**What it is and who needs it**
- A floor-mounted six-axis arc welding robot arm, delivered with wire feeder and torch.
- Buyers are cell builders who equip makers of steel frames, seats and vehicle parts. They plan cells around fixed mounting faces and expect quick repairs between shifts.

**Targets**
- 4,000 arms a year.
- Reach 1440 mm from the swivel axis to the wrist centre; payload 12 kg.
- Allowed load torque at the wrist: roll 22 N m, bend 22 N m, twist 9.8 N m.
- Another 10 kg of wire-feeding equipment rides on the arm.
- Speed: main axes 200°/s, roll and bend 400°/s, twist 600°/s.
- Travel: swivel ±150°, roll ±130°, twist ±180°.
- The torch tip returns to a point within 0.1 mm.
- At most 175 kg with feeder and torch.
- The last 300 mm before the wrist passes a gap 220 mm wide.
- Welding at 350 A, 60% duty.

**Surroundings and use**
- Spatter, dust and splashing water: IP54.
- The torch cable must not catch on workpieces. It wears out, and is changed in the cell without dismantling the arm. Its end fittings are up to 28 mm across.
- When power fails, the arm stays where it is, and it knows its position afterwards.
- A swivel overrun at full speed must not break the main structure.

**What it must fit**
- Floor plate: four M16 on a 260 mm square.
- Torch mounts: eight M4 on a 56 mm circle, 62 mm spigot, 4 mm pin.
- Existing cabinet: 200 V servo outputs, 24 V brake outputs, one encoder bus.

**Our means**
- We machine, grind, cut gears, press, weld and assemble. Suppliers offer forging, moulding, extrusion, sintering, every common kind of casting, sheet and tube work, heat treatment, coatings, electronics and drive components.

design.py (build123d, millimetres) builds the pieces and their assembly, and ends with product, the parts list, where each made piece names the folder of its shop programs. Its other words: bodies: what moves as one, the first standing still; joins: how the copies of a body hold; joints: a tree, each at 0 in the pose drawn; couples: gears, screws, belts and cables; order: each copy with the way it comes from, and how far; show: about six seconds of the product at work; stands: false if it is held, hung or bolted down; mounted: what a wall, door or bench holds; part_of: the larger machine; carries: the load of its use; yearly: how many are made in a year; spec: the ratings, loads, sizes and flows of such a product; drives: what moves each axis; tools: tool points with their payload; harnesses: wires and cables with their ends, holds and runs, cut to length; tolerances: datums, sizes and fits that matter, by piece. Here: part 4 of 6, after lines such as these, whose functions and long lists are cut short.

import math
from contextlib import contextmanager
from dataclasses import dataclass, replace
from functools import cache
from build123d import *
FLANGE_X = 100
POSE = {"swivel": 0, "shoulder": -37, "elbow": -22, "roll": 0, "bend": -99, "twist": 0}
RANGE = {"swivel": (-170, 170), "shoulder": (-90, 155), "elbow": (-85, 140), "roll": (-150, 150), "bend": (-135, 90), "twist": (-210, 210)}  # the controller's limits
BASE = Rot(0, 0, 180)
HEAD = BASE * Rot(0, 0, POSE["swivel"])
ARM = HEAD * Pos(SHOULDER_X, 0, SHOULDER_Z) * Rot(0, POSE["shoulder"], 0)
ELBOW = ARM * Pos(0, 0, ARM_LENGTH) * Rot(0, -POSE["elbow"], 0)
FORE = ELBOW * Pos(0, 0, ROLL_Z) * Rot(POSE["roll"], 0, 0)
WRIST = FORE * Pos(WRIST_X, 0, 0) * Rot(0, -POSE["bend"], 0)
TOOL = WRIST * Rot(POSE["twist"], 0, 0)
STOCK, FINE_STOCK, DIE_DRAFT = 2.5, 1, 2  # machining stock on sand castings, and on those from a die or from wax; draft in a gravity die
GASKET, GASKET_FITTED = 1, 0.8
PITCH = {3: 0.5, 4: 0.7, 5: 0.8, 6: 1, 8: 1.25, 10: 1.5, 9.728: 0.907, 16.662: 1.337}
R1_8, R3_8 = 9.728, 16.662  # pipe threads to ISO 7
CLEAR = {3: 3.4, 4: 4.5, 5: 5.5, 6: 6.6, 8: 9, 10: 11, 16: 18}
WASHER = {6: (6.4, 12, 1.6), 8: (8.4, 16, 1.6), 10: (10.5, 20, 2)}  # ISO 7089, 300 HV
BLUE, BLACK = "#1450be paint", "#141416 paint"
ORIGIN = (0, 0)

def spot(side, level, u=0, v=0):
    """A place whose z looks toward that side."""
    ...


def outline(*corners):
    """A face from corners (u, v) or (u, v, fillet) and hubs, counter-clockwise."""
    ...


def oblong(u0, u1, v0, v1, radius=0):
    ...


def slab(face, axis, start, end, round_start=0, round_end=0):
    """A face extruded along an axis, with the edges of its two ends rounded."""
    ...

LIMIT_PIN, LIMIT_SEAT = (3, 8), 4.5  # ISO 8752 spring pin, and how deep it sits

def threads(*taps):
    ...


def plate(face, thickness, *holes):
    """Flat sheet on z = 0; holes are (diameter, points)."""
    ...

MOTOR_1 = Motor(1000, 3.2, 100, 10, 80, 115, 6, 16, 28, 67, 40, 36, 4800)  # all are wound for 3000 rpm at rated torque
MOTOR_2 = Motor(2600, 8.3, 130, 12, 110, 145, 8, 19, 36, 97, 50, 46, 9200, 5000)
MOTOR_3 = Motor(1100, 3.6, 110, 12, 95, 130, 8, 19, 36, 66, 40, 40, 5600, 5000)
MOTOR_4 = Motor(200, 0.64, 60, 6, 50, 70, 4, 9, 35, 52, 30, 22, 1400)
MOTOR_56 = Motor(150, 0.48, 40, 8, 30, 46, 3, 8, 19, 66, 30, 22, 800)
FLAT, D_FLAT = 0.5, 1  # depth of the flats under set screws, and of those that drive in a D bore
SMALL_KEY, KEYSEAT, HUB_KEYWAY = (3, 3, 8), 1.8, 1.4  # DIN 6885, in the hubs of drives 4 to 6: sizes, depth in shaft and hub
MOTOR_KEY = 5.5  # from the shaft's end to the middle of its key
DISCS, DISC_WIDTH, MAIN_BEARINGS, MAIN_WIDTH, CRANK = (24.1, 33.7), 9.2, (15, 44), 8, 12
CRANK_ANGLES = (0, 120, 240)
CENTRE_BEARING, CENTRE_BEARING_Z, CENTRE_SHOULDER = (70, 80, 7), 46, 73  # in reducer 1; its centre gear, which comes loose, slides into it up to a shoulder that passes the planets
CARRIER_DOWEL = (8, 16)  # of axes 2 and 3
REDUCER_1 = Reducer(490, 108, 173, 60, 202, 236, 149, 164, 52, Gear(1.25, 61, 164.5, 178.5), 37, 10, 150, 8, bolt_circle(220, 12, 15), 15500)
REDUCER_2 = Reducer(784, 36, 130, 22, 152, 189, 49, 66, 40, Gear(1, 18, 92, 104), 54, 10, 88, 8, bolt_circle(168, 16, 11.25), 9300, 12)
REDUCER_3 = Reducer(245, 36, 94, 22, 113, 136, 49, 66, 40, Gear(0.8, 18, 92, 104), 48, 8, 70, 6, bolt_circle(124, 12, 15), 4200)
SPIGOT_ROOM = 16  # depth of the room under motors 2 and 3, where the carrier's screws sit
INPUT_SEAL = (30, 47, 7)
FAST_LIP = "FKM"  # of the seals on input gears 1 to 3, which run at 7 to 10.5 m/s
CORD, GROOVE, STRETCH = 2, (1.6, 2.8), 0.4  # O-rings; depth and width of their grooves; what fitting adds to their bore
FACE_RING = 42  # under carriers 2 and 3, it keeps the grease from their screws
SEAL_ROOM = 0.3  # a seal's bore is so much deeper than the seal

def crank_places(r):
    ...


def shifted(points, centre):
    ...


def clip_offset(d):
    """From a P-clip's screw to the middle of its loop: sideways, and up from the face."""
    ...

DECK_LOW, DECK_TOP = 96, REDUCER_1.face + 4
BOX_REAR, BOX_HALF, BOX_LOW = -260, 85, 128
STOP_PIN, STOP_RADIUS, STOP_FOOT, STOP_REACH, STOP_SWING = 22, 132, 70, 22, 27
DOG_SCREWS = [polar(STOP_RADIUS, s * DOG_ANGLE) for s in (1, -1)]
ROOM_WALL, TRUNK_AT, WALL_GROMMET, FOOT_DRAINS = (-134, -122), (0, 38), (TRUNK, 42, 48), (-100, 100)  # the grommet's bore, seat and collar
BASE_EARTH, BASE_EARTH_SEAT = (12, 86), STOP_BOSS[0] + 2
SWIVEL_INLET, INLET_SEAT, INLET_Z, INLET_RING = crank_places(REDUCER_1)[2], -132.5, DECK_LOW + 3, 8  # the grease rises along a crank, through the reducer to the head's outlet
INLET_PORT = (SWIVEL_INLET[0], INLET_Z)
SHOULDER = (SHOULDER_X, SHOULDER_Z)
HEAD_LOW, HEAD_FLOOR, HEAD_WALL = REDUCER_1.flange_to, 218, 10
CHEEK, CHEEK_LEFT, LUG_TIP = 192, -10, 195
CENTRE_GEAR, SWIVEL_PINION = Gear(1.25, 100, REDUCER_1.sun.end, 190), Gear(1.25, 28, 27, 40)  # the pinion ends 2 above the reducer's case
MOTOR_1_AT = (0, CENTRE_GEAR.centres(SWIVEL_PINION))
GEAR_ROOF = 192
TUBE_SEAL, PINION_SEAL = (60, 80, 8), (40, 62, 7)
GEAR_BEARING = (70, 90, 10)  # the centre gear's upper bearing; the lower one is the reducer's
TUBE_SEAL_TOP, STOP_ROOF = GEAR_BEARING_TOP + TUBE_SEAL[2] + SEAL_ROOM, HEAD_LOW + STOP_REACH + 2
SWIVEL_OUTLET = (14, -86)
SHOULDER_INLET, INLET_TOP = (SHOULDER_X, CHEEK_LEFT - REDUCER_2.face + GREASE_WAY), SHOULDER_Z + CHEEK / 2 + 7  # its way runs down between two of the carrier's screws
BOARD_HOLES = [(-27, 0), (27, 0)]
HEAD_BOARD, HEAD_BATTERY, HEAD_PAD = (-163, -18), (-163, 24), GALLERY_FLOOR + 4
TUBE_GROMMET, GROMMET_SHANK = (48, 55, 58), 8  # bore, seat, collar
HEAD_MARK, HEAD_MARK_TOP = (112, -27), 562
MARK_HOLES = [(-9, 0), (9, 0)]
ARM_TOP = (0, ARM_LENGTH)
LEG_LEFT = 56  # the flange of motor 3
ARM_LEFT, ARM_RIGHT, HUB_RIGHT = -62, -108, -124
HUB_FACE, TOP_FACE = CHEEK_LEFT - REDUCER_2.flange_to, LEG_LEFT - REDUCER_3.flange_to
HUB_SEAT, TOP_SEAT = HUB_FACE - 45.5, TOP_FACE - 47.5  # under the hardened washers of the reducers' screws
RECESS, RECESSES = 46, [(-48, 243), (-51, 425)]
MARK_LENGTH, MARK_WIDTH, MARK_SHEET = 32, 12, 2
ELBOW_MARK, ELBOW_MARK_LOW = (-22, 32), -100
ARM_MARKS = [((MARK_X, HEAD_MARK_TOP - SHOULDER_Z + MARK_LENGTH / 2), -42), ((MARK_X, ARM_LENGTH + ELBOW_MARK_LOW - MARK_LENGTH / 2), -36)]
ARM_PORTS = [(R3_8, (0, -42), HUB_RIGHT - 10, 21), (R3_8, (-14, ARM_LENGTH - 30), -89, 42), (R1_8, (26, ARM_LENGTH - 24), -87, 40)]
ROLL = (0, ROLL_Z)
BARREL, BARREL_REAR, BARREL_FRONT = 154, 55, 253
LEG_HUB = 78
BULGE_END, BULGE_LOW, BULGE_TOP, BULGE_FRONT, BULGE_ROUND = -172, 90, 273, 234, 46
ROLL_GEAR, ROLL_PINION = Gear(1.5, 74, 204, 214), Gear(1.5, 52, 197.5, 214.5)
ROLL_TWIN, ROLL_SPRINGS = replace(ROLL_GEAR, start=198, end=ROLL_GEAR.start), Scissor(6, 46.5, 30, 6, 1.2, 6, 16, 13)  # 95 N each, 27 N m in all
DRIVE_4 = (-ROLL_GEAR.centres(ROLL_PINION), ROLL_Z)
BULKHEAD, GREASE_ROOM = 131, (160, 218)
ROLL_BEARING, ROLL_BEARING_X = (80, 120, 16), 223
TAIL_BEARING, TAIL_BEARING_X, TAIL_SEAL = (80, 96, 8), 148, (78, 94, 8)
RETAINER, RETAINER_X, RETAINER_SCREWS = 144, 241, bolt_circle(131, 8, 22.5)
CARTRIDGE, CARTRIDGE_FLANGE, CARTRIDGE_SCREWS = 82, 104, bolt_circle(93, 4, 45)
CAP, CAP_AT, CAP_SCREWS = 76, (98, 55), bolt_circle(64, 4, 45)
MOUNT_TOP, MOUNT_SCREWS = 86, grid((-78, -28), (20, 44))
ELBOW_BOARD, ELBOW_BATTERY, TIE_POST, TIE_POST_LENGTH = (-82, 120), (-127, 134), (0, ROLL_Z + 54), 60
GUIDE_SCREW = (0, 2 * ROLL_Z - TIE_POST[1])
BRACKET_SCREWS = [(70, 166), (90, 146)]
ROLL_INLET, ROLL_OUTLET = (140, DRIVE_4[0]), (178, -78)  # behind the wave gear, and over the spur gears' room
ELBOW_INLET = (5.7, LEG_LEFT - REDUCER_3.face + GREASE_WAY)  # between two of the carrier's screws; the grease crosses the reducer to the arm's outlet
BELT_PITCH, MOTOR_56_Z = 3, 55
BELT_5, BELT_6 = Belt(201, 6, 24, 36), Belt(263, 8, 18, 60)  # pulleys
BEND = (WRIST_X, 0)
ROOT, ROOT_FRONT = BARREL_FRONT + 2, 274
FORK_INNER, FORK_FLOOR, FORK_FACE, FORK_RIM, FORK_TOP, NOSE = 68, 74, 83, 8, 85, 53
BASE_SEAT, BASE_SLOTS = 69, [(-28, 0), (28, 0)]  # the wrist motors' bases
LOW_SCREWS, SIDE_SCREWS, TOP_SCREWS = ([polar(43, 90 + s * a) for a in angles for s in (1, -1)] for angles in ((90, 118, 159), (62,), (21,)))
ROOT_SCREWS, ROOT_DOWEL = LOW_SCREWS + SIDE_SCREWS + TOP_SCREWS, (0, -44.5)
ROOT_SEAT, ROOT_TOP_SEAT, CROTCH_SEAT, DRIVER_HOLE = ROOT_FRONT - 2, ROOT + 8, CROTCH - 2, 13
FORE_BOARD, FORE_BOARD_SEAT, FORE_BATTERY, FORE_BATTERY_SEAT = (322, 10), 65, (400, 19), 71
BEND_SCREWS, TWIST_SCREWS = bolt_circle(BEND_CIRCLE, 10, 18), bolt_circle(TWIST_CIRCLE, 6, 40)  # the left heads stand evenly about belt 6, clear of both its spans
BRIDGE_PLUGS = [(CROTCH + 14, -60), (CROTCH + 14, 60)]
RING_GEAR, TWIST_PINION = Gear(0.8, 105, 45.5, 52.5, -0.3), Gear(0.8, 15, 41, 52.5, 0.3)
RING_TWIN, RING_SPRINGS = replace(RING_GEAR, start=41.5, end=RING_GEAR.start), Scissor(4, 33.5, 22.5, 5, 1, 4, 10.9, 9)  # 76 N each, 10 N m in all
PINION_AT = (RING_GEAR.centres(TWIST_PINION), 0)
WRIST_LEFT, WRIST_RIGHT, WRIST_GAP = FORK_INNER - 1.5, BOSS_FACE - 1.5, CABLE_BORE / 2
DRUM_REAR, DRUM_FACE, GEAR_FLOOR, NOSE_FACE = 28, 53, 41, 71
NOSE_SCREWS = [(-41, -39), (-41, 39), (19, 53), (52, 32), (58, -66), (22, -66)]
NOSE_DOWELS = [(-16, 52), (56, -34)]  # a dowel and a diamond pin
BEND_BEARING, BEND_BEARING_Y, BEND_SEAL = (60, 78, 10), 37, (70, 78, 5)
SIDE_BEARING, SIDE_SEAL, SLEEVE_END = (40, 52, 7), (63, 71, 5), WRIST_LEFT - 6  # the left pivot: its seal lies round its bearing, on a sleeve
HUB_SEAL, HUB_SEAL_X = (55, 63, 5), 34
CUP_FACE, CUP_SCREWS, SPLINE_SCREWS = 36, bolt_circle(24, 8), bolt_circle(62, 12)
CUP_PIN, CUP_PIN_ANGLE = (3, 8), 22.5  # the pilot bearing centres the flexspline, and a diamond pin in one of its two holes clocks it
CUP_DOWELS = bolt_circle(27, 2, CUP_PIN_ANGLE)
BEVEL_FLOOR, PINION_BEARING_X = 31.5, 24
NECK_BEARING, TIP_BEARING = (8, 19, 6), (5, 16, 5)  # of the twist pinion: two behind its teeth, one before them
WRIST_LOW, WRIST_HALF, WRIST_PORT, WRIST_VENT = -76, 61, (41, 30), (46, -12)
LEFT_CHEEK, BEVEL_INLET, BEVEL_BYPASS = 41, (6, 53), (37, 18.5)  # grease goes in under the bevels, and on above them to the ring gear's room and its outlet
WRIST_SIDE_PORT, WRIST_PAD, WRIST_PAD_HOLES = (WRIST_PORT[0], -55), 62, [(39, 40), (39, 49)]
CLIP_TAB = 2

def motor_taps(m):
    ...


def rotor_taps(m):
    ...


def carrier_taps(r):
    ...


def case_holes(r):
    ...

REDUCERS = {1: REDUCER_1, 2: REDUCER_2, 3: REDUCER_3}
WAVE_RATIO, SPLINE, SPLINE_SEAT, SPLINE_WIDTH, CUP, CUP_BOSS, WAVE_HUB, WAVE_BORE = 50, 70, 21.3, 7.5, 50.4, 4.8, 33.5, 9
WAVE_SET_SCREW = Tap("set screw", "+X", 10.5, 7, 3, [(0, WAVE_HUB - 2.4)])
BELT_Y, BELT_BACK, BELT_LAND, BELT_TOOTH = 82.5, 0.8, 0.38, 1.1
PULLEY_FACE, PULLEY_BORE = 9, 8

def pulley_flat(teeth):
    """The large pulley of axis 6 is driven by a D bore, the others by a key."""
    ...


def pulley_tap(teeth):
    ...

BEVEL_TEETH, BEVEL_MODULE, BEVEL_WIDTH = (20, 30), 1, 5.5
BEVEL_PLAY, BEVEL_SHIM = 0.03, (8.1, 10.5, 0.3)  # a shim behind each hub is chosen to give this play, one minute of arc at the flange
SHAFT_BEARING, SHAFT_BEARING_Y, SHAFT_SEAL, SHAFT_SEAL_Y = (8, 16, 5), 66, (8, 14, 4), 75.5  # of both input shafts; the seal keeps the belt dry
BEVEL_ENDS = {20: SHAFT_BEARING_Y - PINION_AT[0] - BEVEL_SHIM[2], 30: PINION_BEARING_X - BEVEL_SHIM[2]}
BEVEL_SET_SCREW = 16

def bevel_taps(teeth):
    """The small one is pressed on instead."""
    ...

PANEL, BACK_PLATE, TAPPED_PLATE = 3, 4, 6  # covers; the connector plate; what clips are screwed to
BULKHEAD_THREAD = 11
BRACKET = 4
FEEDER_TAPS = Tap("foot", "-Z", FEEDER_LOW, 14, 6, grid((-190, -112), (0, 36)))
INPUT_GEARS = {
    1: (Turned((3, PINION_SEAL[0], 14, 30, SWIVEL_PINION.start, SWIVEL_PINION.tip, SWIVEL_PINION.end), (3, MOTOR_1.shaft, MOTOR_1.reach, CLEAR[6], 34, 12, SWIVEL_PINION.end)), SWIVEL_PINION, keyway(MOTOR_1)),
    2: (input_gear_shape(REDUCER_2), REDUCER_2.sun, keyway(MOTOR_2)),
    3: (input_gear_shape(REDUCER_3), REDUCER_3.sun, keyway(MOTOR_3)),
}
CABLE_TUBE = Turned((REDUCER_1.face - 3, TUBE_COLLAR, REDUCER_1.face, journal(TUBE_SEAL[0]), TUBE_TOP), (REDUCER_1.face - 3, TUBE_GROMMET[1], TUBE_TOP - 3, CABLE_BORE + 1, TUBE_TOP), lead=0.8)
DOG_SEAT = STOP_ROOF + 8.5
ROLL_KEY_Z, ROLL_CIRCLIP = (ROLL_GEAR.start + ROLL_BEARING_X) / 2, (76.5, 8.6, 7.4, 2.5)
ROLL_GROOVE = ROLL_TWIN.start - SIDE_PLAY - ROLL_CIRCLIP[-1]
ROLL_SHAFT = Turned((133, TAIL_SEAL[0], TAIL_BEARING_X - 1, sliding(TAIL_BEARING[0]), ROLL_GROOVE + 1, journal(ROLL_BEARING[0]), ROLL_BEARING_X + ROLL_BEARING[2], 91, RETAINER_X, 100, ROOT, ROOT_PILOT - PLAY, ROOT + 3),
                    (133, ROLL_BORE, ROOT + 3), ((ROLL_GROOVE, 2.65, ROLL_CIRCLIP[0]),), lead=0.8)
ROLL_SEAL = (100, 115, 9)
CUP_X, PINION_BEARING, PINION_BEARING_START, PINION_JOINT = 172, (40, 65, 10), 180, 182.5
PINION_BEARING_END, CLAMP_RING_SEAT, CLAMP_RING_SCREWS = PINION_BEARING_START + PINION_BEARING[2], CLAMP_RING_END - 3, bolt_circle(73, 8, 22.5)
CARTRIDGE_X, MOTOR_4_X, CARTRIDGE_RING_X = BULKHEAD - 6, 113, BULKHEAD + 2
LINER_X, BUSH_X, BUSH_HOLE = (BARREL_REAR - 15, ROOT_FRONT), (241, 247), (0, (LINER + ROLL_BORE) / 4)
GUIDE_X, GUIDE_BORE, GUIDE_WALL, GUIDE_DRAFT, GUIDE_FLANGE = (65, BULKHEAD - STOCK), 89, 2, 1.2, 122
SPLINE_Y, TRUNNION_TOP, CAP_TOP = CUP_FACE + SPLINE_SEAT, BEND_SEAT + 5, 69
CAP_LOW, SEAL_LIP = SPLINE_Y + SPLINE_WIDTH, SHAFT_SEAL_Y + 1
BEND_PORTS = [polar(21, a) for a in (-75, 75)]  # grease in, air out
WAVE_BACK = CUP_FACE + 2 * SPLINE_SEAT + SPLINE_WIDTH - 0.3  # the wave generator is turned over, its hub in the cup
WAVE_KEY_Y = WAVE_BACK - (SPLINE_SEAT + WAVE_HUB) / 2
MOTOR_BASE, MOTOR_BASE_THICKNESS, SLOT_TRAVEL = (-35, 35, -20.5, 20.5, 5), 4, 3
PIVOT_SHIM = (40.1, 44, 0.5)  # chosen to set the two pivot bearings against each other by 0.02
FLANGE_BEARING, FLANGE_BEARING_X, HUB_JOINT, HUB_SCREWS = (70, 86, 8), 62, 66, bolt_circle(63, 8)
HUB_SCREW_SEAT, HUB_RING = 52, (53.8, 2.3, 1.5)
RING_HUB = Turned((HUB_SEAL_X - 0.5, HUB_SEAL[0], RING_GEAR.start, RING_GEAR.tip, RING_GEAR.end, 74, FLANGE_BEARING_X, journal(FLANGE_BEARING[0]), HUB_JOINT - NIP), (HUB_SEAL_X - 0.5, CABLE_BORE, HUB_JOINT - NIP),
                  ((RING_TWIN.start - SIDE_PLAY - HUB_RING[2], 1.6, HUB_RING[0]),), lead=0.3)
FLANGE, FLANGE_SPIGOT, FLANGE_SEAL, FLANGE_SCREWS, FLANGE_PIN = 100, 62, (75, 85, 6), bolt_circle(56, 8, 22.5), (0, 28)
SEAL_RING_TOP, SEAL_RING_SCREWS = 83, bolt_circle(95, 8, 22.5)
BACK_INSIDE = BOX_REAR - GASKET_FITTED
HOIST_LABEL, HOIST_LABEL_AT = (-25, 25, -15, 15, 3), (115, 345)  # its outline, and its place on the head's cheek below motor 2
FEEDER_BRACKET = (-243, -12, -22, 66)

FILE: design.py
GUSSET = [(-176, MOUNT_TOP - BRACKET), (-130, 26), (-96, 26), (-80, 66), (-20, 66), (-20, MOUNT_TOP - BRACKET)]  # it runs on past the screws


def bracket_plan():
    """The bracket's flat top, as far as the bend."""
    x0, x1, y0, y1 = FEEDER_BRACKET
    return oblong(x0, x1, y0, y1 - 2 * BRACKET, 6)


@cache
def make_feeder_bracket():
    t, y, z = BRACKET, FEEDER_BRACKET[3], MOUNT_TOP
    with BuildPart() as bracket:
        add(Pos(0, 0, z) * plate(bracket_plan(), t, (CLEAR[10], MOUNT_SCREWS), (CLEAR[6], FEEDER_TAPS.points)))
        add(slab(outline((y - 2 * t, z), (y - t, z, t), (y - t, z - t), (y, z - t), (y, z + t, 2 * t), (y - 2 * t, z + t)), "X", GUSSET[0][0], GUSSET[-1][0]))
        add(slab(outline(*GUSSET), "Y", y - t, y))
    return bracket.part


# ---------------------------------------------------------------- encoder junction board
BOARD, BOARD_THICKNESS, BOARD_SPACER = (-32, 32, -15, 15, 2), 1.6, 3
BOARD_SOCKETS = {"J1": (15, 9), "J2": (0, 9), "J5": (-14, 9), "J3": (-10, -9), "J4": (10, -9)}  # in, out, battery, two motors
BATTERY = (14, 25)


@cache
def make_junction_board():
    return plate(oblong(*BOARD), BOARD_THICKNESS, (3.2, BOARD_HOLES))


# ================================================================ where each copy goes, in the order of assembly
# Retainer, seal ring, wrist nose, trunnions and input cap are bedded in liquid gasket, which isn't drawn
PIECES, PLACES, ORDER, JOINS, JOINTS, COUPLES, DRIVES = {}, {}, [], [], [], [], []
BODIES = {"base": []}
STEPS = [ORDER]
FLIP = Rot(180, 0, 0)


def at(place, *local):
    return [round(v, 3) for v in (place * Pos(*local)).position]


def way(place, *local):
    return [round(v, 6) for v in ((place * Pos(*local)).position - place.position).normalized()]


def made(name, material, finish):
    PIECES[name] = {"folder": name.lower().replace(" ", "_"), "material": material, "finish": finish}
    return name


def bought(name, sold_as, material=None, finish=None, grams=None, **more):
    given = {"bought": sold_as, "material": material, "finish": finish, "grams": grams, **more}
    PIECES[name] = {key: value for key, value in given.items() if value}
    return name


def copy(name, body, place):
    PLACES.setdefault(name, []).append(place)
    BODIES.setdefault(body, []).append(f"{name}-{len(PLACES[name])}")
    return BODIES[body][-1]


def step(copies, place, travel):
    """They come along the place's z; from below, if travel is negative."""
    STEPS[-1].append({"put": copies, "from": way(place, 0, 0, travel), "travel": abs(travel)})


def put(name, body, place, travel, **joins):
    """One copy in one step; joins: press, glue or clamp to another copy."""
    new = copy(name, body, place)
    step([new], place, travel)
    JOINS.extend([new, other, kind] for kind, other in joins.items())
    return new


@contextmanager
def group(name, place, travel):
    """What is put inside is built aside, then fitted as one."""
    STEPS.append([])
    yield
    steps = STEPS.pop()
    STEPS[-1].append({"group": name, "steps": steps})
    step(["@" + name], place, travel)


def screws(d, length, body, frame, side, level, points, finish="blackened steel"):
    name = bought(f"Screw M{d}x{length}", f"ISO4762 M{d}x{length}", finish=finish)
    copies = [copy(name, body, frame * spot(side, level, *p)) for p in points]
    step(copies, frame * spot(side, level), length + 5)
    return copies


def screws_on_washers(d, length, body, frame, side, level, points, **finish):
    step([copy(bought(f"Washer M{d}", f"ISO7089 M{d}"), body, frame * spot(side, level, *p)) for p in points], frame * spot(side, level), 25)
    return screws(d, length, body, frame, side, level + WASHER[d][2] * (1 if side[0] == "+" else -1), points, **finish)


def set_screw(body, frame, shaft, z, depth=FLAT):
    return put(bought("Set screw M3x3", "ISO4026 M3x3"), body, frame * spot("+X", shaft / 2 - depth + 3, 0, z), 30)


def small_key(body, frame, shaft, z):
    put(bought("Key 3x3x8", "parallel key DIN6885 3 x 3 x 8", "steel", "ground steel", 0.5), body, frame * spot("-X", KEYSEAT - shaft / 2, 0, z), 6)


def dowel(d, length, body, place, seat):
    put(bought(f"Dowel {d}x{length}", f"ISO2338 {d}x{length}"), body, place, 2 * length, press=seat)


def diamond_pin(d, length, body, place, seat):
    """The place's x points along the line to the other pin of the pair."""
    put(bought(f"Diamond pin {d}x{length}", f"diamond locating pin {d} x {length}, straight, hardened, shank r6, head g6", "steel", "ground steel", round(0.005 * d * d * length, 1)), body, place, 2 * length, press=seat)


def plug(d, body, frame, side, level, where):
    size, length = ("R1/8", 8) if d == R1_8 else ("R3/8", 10)
    name = bought("Inlet plug" if d == R1_8 else "Outlet plug", f"taper screw plug DIN906 {size}", "steel", BLUE, 3 if d == R1_8 else 13,
                  threads=[{"male": True, "d": d, "pitch": PITCH[d], "from": [0, 0, 0], "to": [0, 0, -length]}])
    put(name, body, frame * spot(side, level, *where) * Pos(0, 0, 1), 20)


def blanking_plug(hole, body, place, seat):
    put(bought(f"Blanking plug {hole}", f"push-in rubber plug for a {hole} hole", RUBBER, "black rubber", round(hole / 8)), body, place, 20, press=seat)


def small_plug(body, place):
    put(bought("Grease plug", "ISO4026 M6x6"), body, place, 15)


STOCK_BEARINGS = {(8, 16, 5): 688, (5, 16, 5): 625, (8, 19, 6): 698, (4, 9, 4): 684}


def bearing(size, place, travel, outer, inner, kind="thin section bearing, sealed,"):
    """outer and inner: the body that each ring goes with, and the copy that it is pressed or bonded to, unless a ring clamps it or it floats."""
    label = "x".join(map(str, size))
    rings = []
    for ring, (body, seat, *how), share in (("outer", outer, 0.6), ("inner", inner, 0.4)):
        if size in STOCK_BEARINGS:
            name = bought(f"Bearing {label} {ring}", f"BEARING {STOCK_BEARINGS[size]}")
        else:
            name = bought(f"Bearing {label} {ring}", f"{kind} {label.replace('x', ' x ')}", "bearing steel", "ground steel", round(share * 0.005 * (size[1] ** 2 - size[0] ** 2) * size[2]))
        rings.append(copy(name, body, place))
        if seat:
            JOINS.append([rings[-1], seat, *(how or ["press"])])
    step(rings, place, travel)


def seal(size, body, place, travel, seat, compound="NBR"):
    name = bought("Seal " + "x".join(map(str, size)), "rotary shaft seal {} x {} x {}, type A, {}".format(*size, compound.lower()), f"rubber {compound}", "black rubber", round(0.0017 * (size[1] ** 2 - size[0] ** 2) * size[2]))
    put(name, body, place, travel, press=seat)


def o_ring(bore, body, place):
    name = bought(f"O ring {bore:g}", f"ORING {bore:g}x{CORD}", RUBBER)
    STEPS[-1].append({"put": [copy(name, body, place)], "in_place": "opened"})


def clip(d, body, place, length=None):
    """A P-clip, which is closed round the laid harness, and its screw; gives the hold."""
    size = 6 if d > 22 else 5
    name = bought(f"Clip {d}", f"P-clip {d} mm, rubber-lined steel, M{size}", "steel", "zinc steel" if d < 22 else "black rubber", round(0.8 * d))
    held = put(name, body, place, 60)
    screws(size, length or 2 * size, body, place, "+Z", CLIP_TAB, [ORIGIN])
    return {"by": held, "after": held, "at": at(place, 0, *clip_offset(d)), "along": way(place, 1, 0, 0)}


def hinge(name, on, moves, place, **more):
    JOINTS.append({"name": name, "type": "hinge", "on": on, "moves": moves, "at": at(place, 0, 0, 0), "axis": way(place, 0, 0, 1), **more})


def axis(name, on, moves, place):
    hinge(name, on, moves, place, range=[end - POSE[name] for end in RANGE[name]])


def follower(name, on, place, drive, between, **how):
    hinge(name, on, name, place)
    COUPLES.append({"follows": name, "drive": drive, "between": between, **how})


def motor(m, label, body, rotor, place, turn=0):
    """Gives the copies of stator, rotor, brake and encoder; turn: the rotor's angle."""
    sold_as = f"AC servo motor 200 V {m.watts} W, {m.torque} N m, {m.top_speed} rpm at most, flange {m.flange}, with 24 V spring brake and absolute encoder"
    parts = [copy(bought(f"{label} stator", sold_as, "steel", BLACK, round(0.56 * m.grams), threads=threads(*motor_taps(m))), body, place),
             copy(bought(f"{label} rotor", sold_as, "steel", "ground steel", round(0.22 * m.grams), threads=threads(*rotor_taps(m))), rotor, place * Rot(0, 0, turn)),
             copy(bought(f"{label} brake", sold_as, "steel", BLACK, round(0.18 * m.grams)), body, place),
             copy(bought(f"{label} encoder", sold_as, "PBT-GF30", "black plastic", round(0.04 * m.grams)), body, place)]
    step(parts, place, -60)
    return parts


def geared_motor(number, m, body, place, turn=0):
    """Motor 1, 2 or 3 with its input gear, and its four screws."""
    rotor, shape = f"rotor {number}", INPUT_GEARS[number][0]
    with group(f"motor {number}", place, -200):
        parts = motor(m, f"Motor {number}", body, rotor, place, turn)
        put(made(f"Input gear {number}", CASE_STEEL, "ground steel"), rotor, place * Rot(0, 0, turn), 60)
        screws(6, 16 if number == 1 else 80, rotor, place, "+Z", shape.inside[4], [ORIGIN])
    screws(m.screw, 20 if number == 1 else 30, body, place, "-Z", -m.plate, m.holes)
    return parts


def reducer(number, place, case_body, carrier_body, joint, sense):
    """sense: 1 if the joint turns the case the right way about the place's z."""
    r, label = REDUCERS[number], f"Reducer {number}"
    sold_as = f"cycloidal reducer, two-stage{', hollow' * (number == 1)}, {r.torque} N m, {r.ratio + 1:.4g} to 1, with main bearings and seal"

    def part(name, share, body, where, finish="ground steel", **more):
        return copy(bought(f"{label} {name}", sold_as, "alloy steel", finish, round(share * r.grams), **more), body, where)

    parts = [part("case", 0.36, case_body, place * Rot(0, 0, sense * POSE[joint]), BLUE, threads=threads(case_holes(r))), part("carrier", 0.36, carrier_body, place, threads=threads(carrier_taps(r)))]
    parts += [part("main bearing", 0.013, case_body, place * Pos(0, 0, r.face + z)) for z in MAIN_BEARINGS]  # both rings as one
    parts += [part("cycloid disc", 0.082, carrier_body, place * Pos(0, 0, r.face + z)) for z in DISCS]  # they orbit on the cranks
    for letter, angle, centre in zip("abc", CRANK_ANGLES, crank_places(r)):
        name, where = f"crank {number}{letter}", place * Pos(*centre) * r.planet.meshed(r.sun, angle)
        parts.append(part("crank", 0.03 if number > 1 else 0.012, name, where))
        follower(name, carrier_body, where * Pos(0, 0, r.face + 48), joint, [parts[-1], parts[0 if number < 3 else 1]], ratio=sense * r.pins, unit=True)
    if number == 1:
        parts.append(part("centre bearing", 0.003, carrier_body, place * Pos(0, 0, r.face + CENTRE_BEARING_Z)))  # both rings as one
    step(parts, place, 100)
    if number == 1:
        with group("centre gear", place, 60):  # it stands on the press's table to take its upper bearing
            gear = part("centre gear", 0.051, "centre gear", place)
            step([gear], place, 60)
            bearing(GEAR_BEARING, place * Pos(0, 0, GEAR_ROOF), 30, (case_body, None), ("centre gear", gear), "thin section bearing, open,")
    else:
        dowel(*CARRIER_DOWEL, carrier_body, place * spot("-Z", r.face + CARRIER_DOWEL[1] / 2, *r.dowel), parts[1])
    o_ring(r.body - 2 * CORD, case_body, place * Pos(0, 0, r.flange_to + 5))
    o_ring(r.bore - 1 if number == 1 else r.carrier - 2 * CORD, carrier_body, place * Pos(0, 0, r.face + 6))


def wave_part(part, body, place, travel=90):
    grams, more = {"circular spline": (130, {}), "flexspline": (56, {}), "wave generator": (84, {"threads": threads(WAVE_SET_SCREW)})}[part]
    return put(bought(part.capitalize(), "strain wave reducer for robot wrists, three-part kit with keyed hub, 70 across, 50 to 1, 25 N m", "alloy steel", "bright steel", grams, **more), body, place, travel)


def pulley(teeth, width, body, place):
    name = bought(f"Pulley {teeth}", f"timing pulley HTD 3M, {teeth} teeth, {width} mm belt, {'D' if pulley_flat(teeth) == D_FLAT else 'keyed'} bore 8", "aluminium 6061", "aluminium", round(0.017 * teeth ** 2), threads=threads(pulley_tap(teeth)))
    if pulley_flat(teeth) == FLAT:
        small_key(body, place, PULLEY_BORE, 0)
    wheel = put(name, body, place, 30)
    set_screw(body, place, PULLEY_BORE, 0, pulley_flat(teeth))
    return wheel


def twin_gear(label, s, body, place, level, travel):
    name = made(f"{label} spring", "spring steel", "bright steel")
    step([copy(name, body, place * turn * spot("+Y", -s.fitted / 2, s.radius, level)) for turn in s.turns], place, travel)
    put(made(f"{label} twin gear", CASE_STEEL, "ground steel"), body, place, travel)
    pin = bought("Limit pin", "slotted spring pin ISO 8752 {} x {}, heavy duty".format(*LIMIT_PIN), "spring steel", "blackened steel", 0.3)
    put(pin, body, place * spot("-Z", level + LIMIT_SEAT, *s.pin), 20, press=f"{label} gear-1")


def junction(body, place, battery):
    """A board on its spacers, and its battery in a clip."""
    step([copy(bought("Board spacer", "spacer sleeve 3.2 x 6 x 3, nylon", "PA6", "white plastic", 0.1), body, place * Pos(*p)) for p in BOARD_HOLES], place, 90)
    put(made("Junction board", "FR4", "green"), body, place * Pos(0, 0, BOARD_SPACER), 90)
    screws(3, 10, body, place, "+Z", BOARD_SPACER + BOARD_THICKNESS, BOARD_HOLES)
    cell = battery * spot("+X", -BATTERY[1] / 2, *clip_offset(BATTERY[0]))
    with group(f"battery on the {body}", battery, 90):
        held = put(bought(f"Clip {BATTERY[0]}", f"P-clip {BATTERY[0]} mm, rubber-lined steel, M5", "steel", "zinc steel", 11), body, battery, 30)
        put(bought("Battery", "lithium cell ER14250 3.6 V, sleeved, with leads", "steel", "black plastic", 10), body, cell, 40, clamp=held)
    screws(5, 10, body, battery, "+Z", CLIP_TAB, [ORIGIN])
    return cell


def home_mark(name, body, place, side="+Z"):
    put(made(name, STAINLESS, "stainless steel"), body, place, 15 if side == "+Z" else -15)
    screws(3, 8, body, place, side, MARK_SHEET if side == "+Z" else 0, MARK_HOLES)


def bulkhead(name, sold_as, sizes, finish, body, place, panel=PANEL):
    thread = {"d": sizes[0], "pitch": PITCH[R3_8] if sizes[0] == R3_8 else 1.5}
    socket = put(bought(name, sold_as, "brass", finish, 45, threads=[{"male": True, **thread, "from": [0, 0, 0], "to": [0, 0, -BULKHEAD_THREAD]}]), body, place, 30)
    put(bought(name + " nut", f"panel nut for the {name.lower()}", "brass", "nickel", 6, threads=[{"male": False, **thread, "from": [0, 0, 0], "to": [0, 0, 4]}]), body, place * Pos(0, 0, -panel - 4), -20)
    return socket


def drive(joint, parts, m, ratio, speed, limit):
    """limit: rated and peak torque of the gearing."""
    DRIVES.append({"joint": joint, "by": parts[:2], "rated": round(min(0.75 * m.torque * abs(ratio), limit[0])), "peak": round(min(0.75 * 2.8 * m.torque * abs(ratio), limit[1])), "speed": speed, "brake": True})


CAST = "aluminium A356"
DIE_CAST, BAR, SHEET, RUBBER, ACETAL = "aluminium A380", "aluminium 6061-T6", "aluminium 5052-H32", "rubber NBR", "acetal (POM)"
CASE_STEEL = "case-hardening steel 16MnCr5"
SHAFT_STEEL, MILD_STEEL, STAINLESS = "alloy steel 42CrMo4", "mild steel S235", "stainless steel 304"

# ---------------------------------------------------------------- axis 1
axis("swivel", "base", "head", BASE * Pos(0, 0, 140))
AT_MOTOR_1 = HEAD * spot("-Z", HEAD_FLOOR, *MOTOR_1_AT) * Rot(0, 0, 180)
SWIVEL_RATIO = -(REDUCER_1.ratio + 1) * CENTRE_GEAR.teeth / SWIVEL_PINION.teeth
with group("foot", BASE, 100):
    put(made("Base", "cast iron", BLUE), "base", BASE, 100)
    put(made("Stop pin", STAINLESS, "stainless steel"), "base", BASE * Pos(-STOP_RADIUS, 0), 100, glue="Base-1")
    o_ring(INLET_RING, "base", BASE * Pos(*SWIVEL_INLET, REDUCER_1.face - GROOVE[0] / 2))
    with group("head with reducer", BASE, 150):
        put(made("Head", CAST, BLUE), "head", HEAD, 100)
        seal(TUBE_SEAL, "head", HEAD * spot("-Z", TUBE_SEAL_TOP), 60, "Head-1")
        seal(PINION_SEAL, "head", AT_MOTOR_1 * Pos(0, 0, 4 + SEAL_ROOM), -200, "Head-1", FAST_LIP)
        put(made("Stop dog", SHAFT_STEEL, "blackened steel"), "head", HEAD, -60)
        screws(8, 20, "head", HEAD, "-Z", DOG_SEAT, DOG_SCREWS)
        with group("reducer 1", BASE, -100):
            reducer(1, BASE, "head", "base", "swivel", 1)
            put(made("Cable tube", "steel C45", "ground steel"), "base", BASE, -130, press="Reducer 1 carrier-1")
        screws(8, 30, "head", HEAD, "-Z", REDUCER_1.flange_from, REDUCER_1.case_holes)
    screws(10, 25, "base", BASE, "-Z", DECK_LOW + 2, REDUCER_1.carrier_holes)
    put(made("Tube liner", "PA6", "black plastic"), "base", BASE, -210)
    for body, end, seat in (("base", BASE * spot("-Z", CABLE_TUBE.outside[0]), "Cable tube-1"), ("head", HEAD * spot("+Z", HEAD_FLOOR), "Head-1")):
        put(bought("Tube grommet", f"ribbed rubber grommet for a tube's end, {TUBE_GROMMET[0]} x {TUBE_GROMMET[1]}", RUBBER, "black rubber", 19), body, end, 60, press=seat)
MOTORS = {1: geared_motor(1, MOTOR_1, "head", AT_MOTOR_1, 180 / SWIVEL_PINION.teeth)}
follower("centre gear", "head", HEAD * Pos(0, 0, 160), "swivel", ["Reducer 1 centre gear-1", "Reducer 1 carrier-1"], ratio=-(REDUCER_1.ratio + 1), unit=True)
follower("rotor 1", "head", AT_MOTOR_1, "centre gear", ["Input gear 1-1", "Reducer 1 centre gear-1"], ratio=CENTRE_GEAR.teeth / SWIVEL_PINION.teeth)
drive("swivel", MOTORS[1], MOTOR_1, SWIVEL_RATIO, 260, (490, 1225))
plug(R1_8, "base", BASE, "-Y", INLET_SEAT, INLET_PORT)
plug(R3_8, "head", HEAD, "+Z", HEAD_FLOOR + STOCK, SWIVEL_OUTLET)
plug(R1_8, "head", HEAD, "+Z", INLET_TOP, SHOULDER_INLET)
home_mark("Shoulder pointer", "head", HEAD * Pos(*HEAD_MARK, HEAD_MARK_TOP))
BOARDS = {1: HEAD * Pos(*HEAD_BOARD, HEAD_PAD) * Rot(0, 0, 90)}
CELLS = {1: junction("head", BOARDS[1], HEAD * Pos(*HEAD_BATTERY, HEAD_PAD))}

# ---------------------------------------------------------------- axis 2
AT_MOTOR_2 = HEAD * spot("-Y", CHEEK_LEFT, *SHOULDER)
axis("shoulder", "head", "lower arm", HEAD * spot("+Y", HUB_FACE, *SHOULDER))
o_ring(FACE_RING, "head", AT_MOTOR_2 * Pos(0, 0, REDUCER_2.face - GROOVE[0] / 2))
with group("reducer 2", AT_MOTOR_2, 100):
    reducer(2, AT_MOTOR_2, "lower arm", "head", "shoulder", -1)
screws_on_washers(10, 35, "head", AT_MOTOR_2, "-Z", SPIGOT_ROOM, REDUCER_2.carrier_holes)
seal(INPUT_SEAL, "head", AT_MOTOR_2 * Pos(0, 0, SPIGOT_ROOM + SEAL_ROOM), -60, "Head-1", FAST_LIP)
step([copy(made("Lower arm", CAST, BLUE), "lower arm", ARM)], AT_MOTOR_2, 150)
screws_on_washers(8, 60, "lower arm", ARM, "-Y", HUB_SEAT, REDUCER_2.case_holes, finish=BLUE)
MOTORS[2] = geared_motor(2, MOTOR_2, "head", AT_MOTOR_2 * Rot(0, 0, 180))
follower("rotor 2", "head", AT_MOTOR_2, "crank 2a", ["Input gear 2-1", "Reducer 2 crank-1"], ratio=-REDUCER_2.ratio / REDUCER_2.pins)
drive("shoulder", MOTORS[2], MOTOR_2, REDUCER_2.ratio, 230, (784, 1960))
for where in RECESSES:
    put(made("Core plug", BAR, BLUE), "lower arm", ARM * spot("+Y", ARM_LEFT - 16, *where), 40, press="Lower arm-1")
for (where, level), turn in zip(ARM_MARKS, (90, -90)):
    home_mark("Home mark", "lower arm", ARM * spot("+Y", level, *where) * Rot(0, 0, turn))
for size, where, level, _ in ARM_PORTS:
    plug(size, "lower arm", ARM, "-Y", level, where)
HOIST_WORDS = "self-adhesive aluminium label 50 x 30 x 0.5, printed: the brake comes off with this motor and the arm falls; first hang it from a hoist or rest it on a stand"
put(bought("Hoist label", HOIST_WORDS, "aluminium", "#f0be00 paint", 2), "head", HEAD * spot("+Y", CHEEK_LEFT - 2, *HOIST_LABEL_AT) * Rot(0, 0, 180), 20, glue="Head-1")

# ---------------------------------------------------------------- axes 3 and 4
AT_MOTOR_3 = ELBOW * spot("-Y", LEG_LEFT)
ROLL_AXIS, ROLLING, DRIVE_AXIS = ELBOW * spot("+X", 0, *ROLL), FORE * spot("+X", 0), ELBOW * spot("+X", 0, *DRIVE_4)
ROLL_OUTPUT = DRIVE_AXIS * ROLL_PINION.meshed(ROLL_GEAR, 180)
AT_MOTOR_4, WAVE_4 = DRIVE_AXIS * Pos(0, 0, MOTOR_4_X), DRIVE_AXIS * Pos(0, 0, CUP_X) * FLIP
axis("elbow", "lower arm", "elbow", ELBOW * spot("-Y", TOP_FACE))
axis("roll", "elbow", "forearm", ROLL_AXIS * Pos(0, 0, ROLL_BEARING_X + 8))
with group("roll unit", AT_MOTOR_3, -220):
    put(made("Elbow housing", CAST, BLUE), "elbow", ELBOW, 100)
    o_ring(FACE_RING, "elbow", AT_MOTOR_3 * Pos(0, 0, REDUCER_3.face - GROOVE[0] / 2))
    with group("reducer 3", AT_MOTOR_3, 220):
        reducer(3, AT_MOTOR_3, "lower arm", "elbow", "elbow", -1)
    screws_on_washers(8, 35, "elbow", AT_MOTOR_3, "-Z", SPIGOT_ROOM, REDUCER_3.carrier_holes)
    seal(INPUT_SEAL, "elbow", AT_MOTOR_3 * Pos(0, 0, SPIGOT_ROOM + SEAL_ROOM), -60, "Elbow housing-1", FAST_LIP)
    seal(TAIL_SEAL, "elbow", ROLL_AXIS * Pos(0, 0, TAIL_BEARING_X - TAIL_SEAL[2] - 2), 140, "Elbow housing-1")
    bearing(TAIL_BEARING, ROLL_AXIS * Pos(0, 0, TAIL_BEARING_X), 130, ("elbow", "Elbow housing-1"), ("forearm", "Roll shaft-1", "glue"))
    with group("roll shaft", ROLL_AXIS, 150):
        put(made("Roll shaft", SHAFT_STEEL, "ground steel"), "forearm", ROLLING, 50)
        bearing(ROLL_BEARING, ROLL_AXIS * Pos(0, 0, ROLL_BEARING_X), -130, ("elbow", None), ("forearm", "Roll shaft-1"), "crossed roller bearing")
        put(bought("Roll key", "parallel key DIN6885 6 x 4 x 18", "steel", "ground steel", 3), "forearm", ROLLING * spot("+X", ROLL_BEARING[0] / 2 - 2, 0, ROLL_KEY_Z), 40)
        put(made("Roll gear", CASE_STEEL, "ground steel"), "forearm", ROLLING, -110, press="Roll shaft-1")
        twin_gear("Roll", ROLL_SPRINGS, "forearm", ROLLING, ROLL_GEAR.start, -90)
        put(bought("Circlip 80", "external circlip for an 80 shaft, 2.5 thick", "spring steel", "blackened steel", 30, flexible=True), "forearm", ROLLING * Pos(0, 0, ROLL_GROOVE), -80)
    with group("roll retainer", ROLL_AXIS, 40):
        put(made("Roll retainer", BAR, "aluminium"), "elbow", ROLL_AXIS, 30)
        seal(ROLL_SEAL, "elbow", ROLL_AXIS * Pos(0, 0, BARREL_FRONT - SEAL_ROOM) * FLIP, -30, "Roll retainer-1")
    screws(5, 16, "elbow", ROLL_AXIS, "+Z", BARREL_FRONT - 6, RETAINER_SCREWS)
    with group("roll reducer", DRIVE_AXIS, -180):
        put(made("Roll cartridge", BAR, "aluminium"), "elbow", DRIVE_AXIS, 50)
        bearing(PINION_BEARING, DRIVE_AXIS * Pos(0, 0, PINION_BEARING_START), 30, ("elbow", None), ("roll pinion", "Roll pinion-1"), "crossed roller bearing")
        put(made("Pinion retainer", BAR, "aluminium"), "elbow", DRIVE_AXIS, 30)
        screws(3, 10, "elbow", DRIVE_AXIS, "+Z", CLAMP_RING_SEAT, CLAMP_RING_SCREWS)
        put(made("Roll pinion", CASE_STEEL, "ground steel"), "roll pinion", ROLL_OUTPUT, 50)
        put(made("Flexspline hub", SHAFT_STEEL, "ground steel"), "roll pinion", ROLL_OUTPUT, -80)
        wave_part("flexspline", "roll pinion", ROLL_OUTPUT * Pos(0, 0, CUP_X) * FLIP)
        screws(5, 25, "roll pinion", ROLL_OUTPUT, "-Z", CUP_X - CUP_BOSS, CUP_SCREWS)
        wave_part("circular spline", "elbow", WAVE_4)
        screws(3, 16, "elbow", WAVE_4, "+Z", SPLINE_SEAT + SPLINE_WIDTH, SPLINE_SCREWS)
        o_ring(CARTRIDGE - 2 * CORD, "elbow", DRIVE_AXIS * Pos(0, 0, CARTRIDGE_RING_X + 1.5))
        with group("motor 4", DRIVE_AXIS, -120):  # its brake holds the pinion while it is meshed
            put(made("Motor adapter", BAR, "aluminium"), "elbow", DRIVE_AXIS, 30)
            seal((MOTOR_4.shaft, 22, 7), "elbow", AT_MOTOR_4 * Pos(0, 0, 3 + SEAL_ROOM), -30, "Motor adapter-1")
            o_ring(SPLINE - 2 * CORD, "elbow", DRIVE_AXIS * Pos(0, 0, CARTRIDGE_X + 3.5))
            MOTORS[4] = motor(MOTOR_4, "Motor 4", "elbow", "rotor 4", AT_MOTOR_4 * Rot(0, 0, -90), 90)
            screws(4, 12, "elbow", AT_MOTOR_4, "-Z", -MOTOR_4.plate, MOTOR_4.holes)
            small_key("rotor 4", AT_MOTOR_4, MOTOR_4.shaft, MOTOR_4.reach - MOTOR_KEY)
            wave_part("wave generator", "rotor 4", WAVE_4, -40)
            set_screw("rotor 4", WAVE_4, WAVE_BORE, WAVE_SET_SCREW.points[0][1])
    screws(4, 30, "elbow", DRIVE_AXIS, "-Z", MOTOR_4_X, CARTRIDGE_SCREWS)
    BOARDS[2] = ELBOW * spot("-X", BULKHEAD - STOCK, *ELBOW_BOARD)
    CELLS[2] = junction("elbow", BOARDS[2], ELBOW * spot("-X", BULKHEAD - STOCK, *ELBOW_BATTERY) * Rot(0, 0, 90))
    put(made("Coil guide", ACETAL, "white plastic"), "elbow", ROLL_AXIS, -100)
    screws(5, 10, "elbow", ELBOW, "-X", GUIDE_X[1] - GUIDE_WALL, [GUIDE_SCREW])
    put(bought("Tie post", f"hexagon pillar, male M5, {TIE_POST_LENGTH} long", "steel", "zinc steel", 20, threads=[{"male": True, "d": 5, "pitch": PITCH[5], "from": [0, 0, 0], "to": [0, 0, -8]}]),
        "elbow", ELBOW * spot("-X", GUIDE_X[1] - GUIDE_WALL, *TIE_POST), 100)
    put(made("Round cap", SHEET, BLUE), "elbow", ELBOW * spot("-Y", LEG_LEFT + PANEL, *CAP_AT), -30)
    screws(4, 10, "elbow", ELBOW, "+Y", LEG_LEFT + PANEL, shifted(CAP_SCREWS, CAP_AT))
    put("Hoist label", "elbow", ELBOW * spot("+Y", LEG_LEFT + PANEL, *CAP_AT) * Rot(0, 0, 180), 20, glue="Round cap-1")
    for where in (ROLL_INLET, ROLL_OUTLET):
        plug(R1_8, "elbow", ELBOW, "+Z", BULGE_TOP, where)
    plug(R1_8, "elbow", ELBOW, "-Z", -LEG_HUB, ELBOW_INLET)
    home_mark("Elbow pointer", "elbow", ELBOW * Pos(*ELBOW_MARK, ELBOW_MARK_LOW - MARK_SHEET), "-Z")
screws_on_washers(6, 60, "lower arm", ARM, "-Y", TOP_SEAT, shifted(REDUCER_3.case_holes, ARM_TOP), finish=BLUE)
put(made("Harness bracket", MILD_STEEL, BLACK), "elbow", ELBOW * spot("-Y", BULGE_END), 30)
screws(6, 16, "elbow", ELBOW, "-Y", BULGE_END - TAPPED_PLATE, BRACKET_SCREWS)
MOTORS[3] = geared_motor(3, MOTOR_3, "elbow", AT_MOTOR_3 * Rot(0, 0, 90), -90)
follower("rotor 3", "elbow", AT_MOTOR_3, "crank 3a", ["Input gear 3-1", "Reducer 3 crank-1"], ratio=-REDUCER_3.ratio / REDUCER_3.pins)
drive("elbow", MOTORS[3], MOTOR_3, REDUCER_3.ratio, 260, (245, 612))
ROLL_STAGE = ROLL_GEAR.teeth / ROLL_PINION.teeth
follower("roll pinion", "elbow", DRIVE_AXIS * Pos(0, 0, 186), "roll", ["Roll pinion-1", "Roll gear-1"], ratio=-ROLL_STAGE)
follower("rotor 4", "elbow", AT_MOTOR_4, "roll pinion", ["Wave generator-1", "Flexspline-1"], ratio=-WAVE_RATIO, unit=True)
drive("roll", MOTORS[4], MOTOR_4, WAVE_RATIO * ROLL_STAGE, 470, (25 * ROLL_STAGE, 56 * ROLL_STAGE))

# ---------------------------------------------------------------- forearm, axes 5 and 6
RIGHT, LEFT = FORE * spot("-Y", 0, *BEND), FORE * spot("+Y", 0, *BEND)
CHEEK_5, CHEEK_6, NOSE_AXIS, TORCH = WRIST * spot("-Y", 0), WRIST * spot("+Y", 0), WRIST * spot("+X", 0), TOOL * spot("+X", 0)
PINION_AXIS = NOSE_AXIS * Pos(*PINION_AT)
axis("bend", "forearm", "wrist", RIGHT * Pos(0, 0, BEND_BEARING_Y + 5))
axis("twist", "wrist", "flange", NOSE_AXIS * Pos(0, 0, HUB_JOINT))
put(made("Harness bush", RUBBER, "black rubber"), "forearm", ROLLING, 40, press="Roll shaft-1")
put("Harness bush", "forearm", ROLLING * Pos(0, 0, ROLL_SHAFT.outside[0] - BUSH_X[0]), -100, press="Roll shaft-1")
dowel(4, 10, "forearm", ROLLING * Pos(*ROOT_DOWEL, ROOT - 5), "Roll shaft-1")
step([copy(made("Forearm", CAST, BLUE), "forearm", FORE)], ROLLING, 50)
screws(5, 25, "forearm", FORE, "+X", ROOT_SEAT, LOW_SCREWS + SIDE_SCREWS)
screws(5, 16, "forearm", FORE, "+X", ROOT_TOP_SEAT, TOP_SCREWS)
for where in TOP_SCREWS:
    blanking_plug(DRIVER_HOLE, "forearm", FORE * spot("+X", CROTCH_SEAT, *where), "Forearm-1")
put(made("Bore liner", "PA6", "black plastic"), "forearm", ROLLING, -250, glue="Forearm-1")  # in neutral-curing silicone sealant, which a knife parts
screws(5, 8, "forearm", FORE, "+Z", FORK_TOP - 2.5, BRIDGE_PLUGS)

def bevel(teeth, body, place):
    name = bought(f"Bevel gear {teeth}", f"bevel gear module {BEVEL_MODULE}, {teeth} teeth, ratio 1.5, hardened, lapped with its mate, D bore 8", "steel", "ground steel", {20: 9, 30: 25}[teeth], threads=threads(*bevel_taps(teeth)))
    return copy(name, body, place)


with group("wrist unit", NOSE_AXIS, 150):
    put(made("Wrist body", CAST, BLUE), "wrist", WRIST, 50)
    bearing((4, 9, 4), CHEEK_6 * Pos(0, 0, BEVEL_FLOOR - 4), 60, ("wrist", "Wrist body-1"), ("bevel shaft", None))
    STEPS[-1].append({"put": [bevel(30, "twist pinion", PINION_AXIS)], "path": [[-14 * v for v in way(NOSE_AXIS, 0, 0, 1)], [60 * v for v in way(CHEEK_6, 0, 0, 1)]]})
    with group("twist pinion", NOSE_AXIS, 70):
        put(made("Twist pinion", CASE_STEEL, "ground steel"), "twist pinion", PINION_AXIS, 70)
        for x in (PINION_BEARING_X + NECK_BEARING[2], PINION_BEARING_X):
            bearing(NECK_BEARING, PINION_AXIS * Pos(0, 0, x), -40, ("wrist", "Wrist body-1"), ("twist pinion", "Twist pinion-1"))
        put(bought("Bevel shim", "shim ring {} x {}, from a set of 0.2 to 0.4".format(*BEVEL_SHIM), "spring steel", "bright steel", 0.1), "twist pinion", PINION_AXIS * Pos(0, 0, BEVEL_ENDS[30]), -30)
    set_screw("twist pinion", PINION_AXIS, 8, BEVEL_SET_SCREW, D_FLAT)
    seal(HUB_SEAL, "wrist", NOSE_AXIS * Pos(0, 0, HUB_SEAL_X), 40, "Wrist body-1")
    for pin, where in zip((dowel, diamond_pin), NOSE_DOWELS):
        pin(4, 10, "wrist", NOSE_AXIS * Plane((*where, DRUM_FACE - 5), x_dir=Vector(NOSE_DOWELS[1]) - Vector(NOSE_DOWELS[0])).location, "Wrist body-1")
    with group("flange unit", NOSE_AXIS, 50):
        step([copy(made("Wrist nose", CAST, BLUE), "wrist", WRIST)], NOSE_AXIS, 30)
        bearing(TIP_BEARING, PINION_AXIS * Pos(0, 0, DRUM_FACE), -20, ("wrist", "Wrist nose-1"), ("twist pinion", "Twist pinion-1", "glue"))
        bearing(FLANGE_BEARING, NOSE_AXIS * Pos(0, 0, FLANGE_BEARING_X), 30, ("wrist", None), ("flange", "Flange-1"), "crossed roller bearing")
        put(made("Seal ring", BAR, BLUE), "wrist", NOSE_AXIS, 30)
        screws(3, 12, "wrist", NOSE_AXIS, "+Z", 77, SEAL_RING_SCREWS)
        seal(FLANGE_SEAL, "wrist", NOSE_AXIS * Pos(0, 0, SEAL_RING_TOP - SEAL_ROOM) * FLIP, -20, "Seal ring-1")
        with group("pinned flange", TORCH, 40):  # it takes the tool's dowel on the press's table, which spares its bearing
            put(made("Flange", SHAFT_STEEL, "ground steel"), "flange", TORCH, 40)
            dowel(4, 10, "flange", TORCH * Pos(*FLANGE_PIN, FLANGE_X - 6), "Flange-1")
        put(made("Ring gear", CASE_STEEL, "ground steel"), "flange", TORCH, -40)
        screws(3, 20, "flange", TORCH, "-Z", HUB_SCREW_SEAT, HUB_SCREWS)
        twin_gear("Ring", RING_SPRINGS, "flange", TORCH, RING_GEAR.start, -30)
        put(bought("Snap ring 55", "external snap ring for a 55 shaft, 1.5 thick", "spring steel", "blackened steel", 5, flexible=True), "flange", TORCH * Pos(0, 0, RING_HUB.grooves[0][0]), -20)
    screws(4, 20, "wrist", NOSE_AXIS, "+Z", 65, NOSE_SCREWS)
    plug(R1_8, "wrist", WRIST, "-Z", WRIST_LOW, WRIST_PORT)
    plug(R1_8, "wrist", WRIST, "+Y", WRIST_LEFT - 1, WRIST_SIDE_PORT)
    small_plug("wrist", WRIST * spot("-Z", -WRIST_HALF, *WRIST_VENT))
    small_plug("wrist", WRIST * spot("-Z", 1 - LEFT_CHEEK, *BEVEL_INLET))
    bearing(SIDE_BEARING, CHEEK_6 * Pos(0, 0, WRIST_LEFT - SIDE_BEARING[2]), 20, ("wrist", "Wrist body-1"), ("forearm", "Twist trunnion-1"))
    seal(SIDE_SEAL, "wrist", CHEEK_6 * Pos(0, 0, WRIST_LEFT) * FLIP, -20, "Wrist body-1")
    bearing((5, 16, 5), CHEEK_5 * Pos(0, 0, CUP_FACE - 3), 40, ("wrist", "Wrist body-1"), ("wave shaft", None))
    diamond_pin(*CUP_PIN, "wrist", CHEEK_5 * Pos(*CUP_DOWELS[0], CUP_FACE - CUP_PIN[1] / 2) * Rot(0, 0, CUP_PIN_ANGLE), "Wrist body-1")
    bearing(BEND_BEARING, CHEEK_5 * Pos(0, 0, BEND_BEARING_Y), 30, ("wrist", "Wrist body-1"), ("forearm", None))
    seal(BEND_SEAL, "wrist", CHEEK_5 * Pos(0, 0, WRIST_RIGHT) * FLIP, -20, "Wrist body-1")
put(made("Bend trunnion", SHAFT_STEEL, "ground steel"), "forearm", RIGHT, 60)
screws(3, 12, "forearm", RIGHT, "+Z", TRUNNION_TOP, BEND_SCREWS)
WAVE_5 = RIGHT * Pos(0, 0, WAVE_BACK) * FLIP
wave_part("flexspline", "wrist", CHEEK_5 * Pos(0, 0, CUP_FACE))
screws(5, 14, "wrist", CHEEK_5, "+Z", CUP_FACE + CUP_BOSS, CUP_SCREWS)
wave_part("circular spline", "forearm", RIGHT * Pos(0, 0, CUP_FACE))
with group("input of axis 5", RIGHT, 70):
    put(made("Wave shaft", SHAFT_STEEL, "ground steel"), "wave shaft", RIGHT, 30)
    small_key("wave shaft", RIGHT, WAVE_BORE, WAVE_KEY_Y)
    wave_part("wave generator", "wave shaft", WAVE_5, -90)
    set_screw("wave shaft", WAVE_5, WAVE_BORE, WAVE_SET_SCREW.points[0][1])
    with group("input cap", RIGHT, 40):
        put(made("Input cap", BAR, "aluminium"), "forearm", RIGHT, 30)
        seal(SHAFT_SEAL, "forearm", RIGHT * Pos(0, 0, SHAFT_SEAL_Y) * FLIP, 30, "Input cap-1")
        bearing(SHAFT_BEARING, RIGHT * Pos(0, 0, SHAFT_BEARING_Y), -30, ("forearm", "Input cap-1"), ("wave shaft", "Wave shaft-1"))
        for where in BEND_PORTS:
            small_plug("forearm", RIGHT * Pos(*where, SEAL_LIP))
    pulley(BELT_5.large, BELT_5.width, "wave shaft", RIGHT * Pos(0, 0, BELT_Y))
screws(3, 16, "forearm", RIGHT, "+Z", CAP_TOP, SPLINE_SCREWS)
with group("input of axis 6", LEFT, 80):
    put(made("Twist trunnion", SHAFT_STEEL, "ground steel"), "forearm", LEFT, 30)
    put(made("Seal sleeve", SHAFT_STEEL, "ground steel"), "forearm", LEFT, -30, press="Twist trunnion-1")
    put(bought("Pivot shim", "shim ring {} x {}, from a set of 0.3 to 0.7".format(*PIVOT_SHIM), "spring steel", "bright steel", 1), "forearm", LEFT * Pos(0, 0, WRIST_LEFT), -30)
    bearing(SHAFT_BEARING, LEFT * Pos(0, 0, SHAFT_BEARING_Y), -30, ("forearm", "Twist trunnion-1"), ("bevel shaft", "Bevel shaft-1"))
    with group("bevel shaft", LEFT, -50):
        put(made("Bevel shaft", SHAFT_STEEL, "ground steel"), "bevel shaft", CHEEK_6, 30)
        put("Bevel shim", "bevel shaft", CHEEK_6 * Pos(0, 0, PINION_AT[0] + BEVEL_ENDS[20]), -50)
        step([bevel(20, "bevel shaft", CHEEK_6 * Pos(0, 0, PINION_AT[0]))], LEFT, -50)
        JOINS.append(["Bevel gear 20-1", "Bevel shaft-1", "press"])
    seal(SHAFT_SEAL, "forearm", LEFT * Pos(0, 0, SHAFT_SEAL_Y) * FLIP, 30, "Twist trunnion-1")  # after the shaft, whose bearing is backed by a tube through this seat
    pulley(BELT_6.large, BELT_6.width, "bevel shaft", CHEEK_6 * Pos(0, 0, BELT_Y))
screws(3, 8, "forearm", LEFT, "+Z", SEAL_LIP, TWIST_SCREWS)
AT_WRIST_MOTORS = {5: FORE * spot("-Y", -BASE_SEAT, *BELT_5.motor), 6: FORE * spot("+Y", BASE_SEAT, *BELT_6.motor)}
for number, belt, side, sense in ((5, BELT_5, RIGHT, -1), (6, BELT_6, LEFT, 1)):
    seat = AT_WRIST_MOTORS[number]
    with group(f"motor {number}", seat, 150):
        put(made("Motor base", BAR, "aluminium"), "forearm", seat, 20)
        MOTORS[number] = motor(MOTOR_56, "Wrist motor", "forearm", f"rotor {number}", seat)
        screws(3, 10, "forearm", seat, "+Z", MOTOR_BASE_THICKNESS, MOTOR_56.holes)
        pulley(belt.small, belt.width, f"rotor {number}", seat * Pos(0, 0, BELT_Y - BASE_SEAT))
    name = bought(f"Belt {number}", f"timing belt round-tooth 3 mm, {belt.width} wide, endless, {belt.teeth * BELT_PITCH} long, {belt.teeth} teeth", "rubber", "black rubber", round(0.0065 * belt.teeth * belt.width), flexible=True)
    STEPS[-1].append({"put": [copy(name, "forearm", side * Pos(0, 0, BELT_Y) * Rot(0, 0, 180 + sense * belt.slope))], "in_place": "wound"})  # looped over both pulleys, then tensioned by the base's slots
    screws(4, 10, "forearm", seat, "+Z", MOTOR_BASE_THICKNESS, BASE_SLOTS)
BOARDS[3] = FORE * spot("-Y", -FORE_BOARD_SEAT, *FORE_BOARD) * Rot(0, 0, 180)
CELLS[3] = junction("forearm", BOARDS[3], FORE * spot("-Y", -FORE_BATTERY_SEAT, *FORE_BATTERY) * Rot(0, 0, 180))
follower("wave shaft", "forearm", RIGHT * Pos(0, 0, SHAFT_BEARING_Y), "bend", ["Wave generator-2", "Flexspline-2"], ratio=-WAVE_RATIO, unit=True)
follower("rotor 5", "forearm", AT_WRIST_MOTORS[5], "wave shaft", ["Pulley 24-1", "Pulley 36-1"], belt="Belt 5-1")
drive("bend", MOTORS[5], MOTOR_56, WAVE_RATIO * BELT_5.large / BELT_5.small, 470, (25, 56))
follower("twist pinion", "wrist", PINION_AXIS * Pos(0, 0, PINION_BEARING_X), "twist", ["Twist pinion-1", "Ring gear-1"], ratio=-RING_GEAR.teeth / TWIST_PINION.teeth)
follower("bevel shaft", "wrist", CHEEK_6 * Pos(0, 0, BEVEL_FLOOR - 2), "twist pinion", ["Bevel gear 20-1", "Bevel gear 30-1"], ratio=-BEVEL_TEETH[1] / BEVEL_TEETH[0])  # its outer bearing sits in the forearm
follower("rotor 6", "forearm", AT_WRIST_MOTORS[6], "bevel shaft", ["Pulley 18-1", "Pulley 60-1"], belt="Belt 6-1")
drive("twist", MOTORS[6], MOTOR_56, RING_GEAR.teeth / TWIST_PINION.teeth * BEVEL_TEETH[1] / BEVEL_TEETH[0] * BELT_6.large / BELT_6.small, 700, (12, 30))
DRIVES[-1]["with"] = "bend"

# ---------------------------------------------------------------- connector plate, harness clips and covers
BACK_FACE = BACK_INSIDE - BACK_PLATE
BACK = BASE * spot("-X", BACK_FACE)
put(bought("Wall grommet", "split ribbed rubber grommet, {} x {}".format(*WALL_GROMMET), RUBBER, "black rubber", 11), "base", BASE * spot("-X", ROOM_WALL[0], *TRUNK_AT), 140, press="Base-1")
put(bought("Base earth washer", "serrated lock washer DIN6798 6.4", "spring steel", "zinc steel", 0.4), "base", BASE * spot("-X", BASE_EARTH_SEAT, *BASE_EARTH), 110)
BASE_EARTH_SCREW, = screws(6, 10, "base", BASE, "-X", BASE_EARTH_SEAT - 2, [BASE_EARTH], "zinc steel")
put(made("Connector gasket", RUBBER, "black rubber"), "base", BASE * spot("+X", BOX_REAR - (GASKET + GASKET_FITTED) / 2), -30)
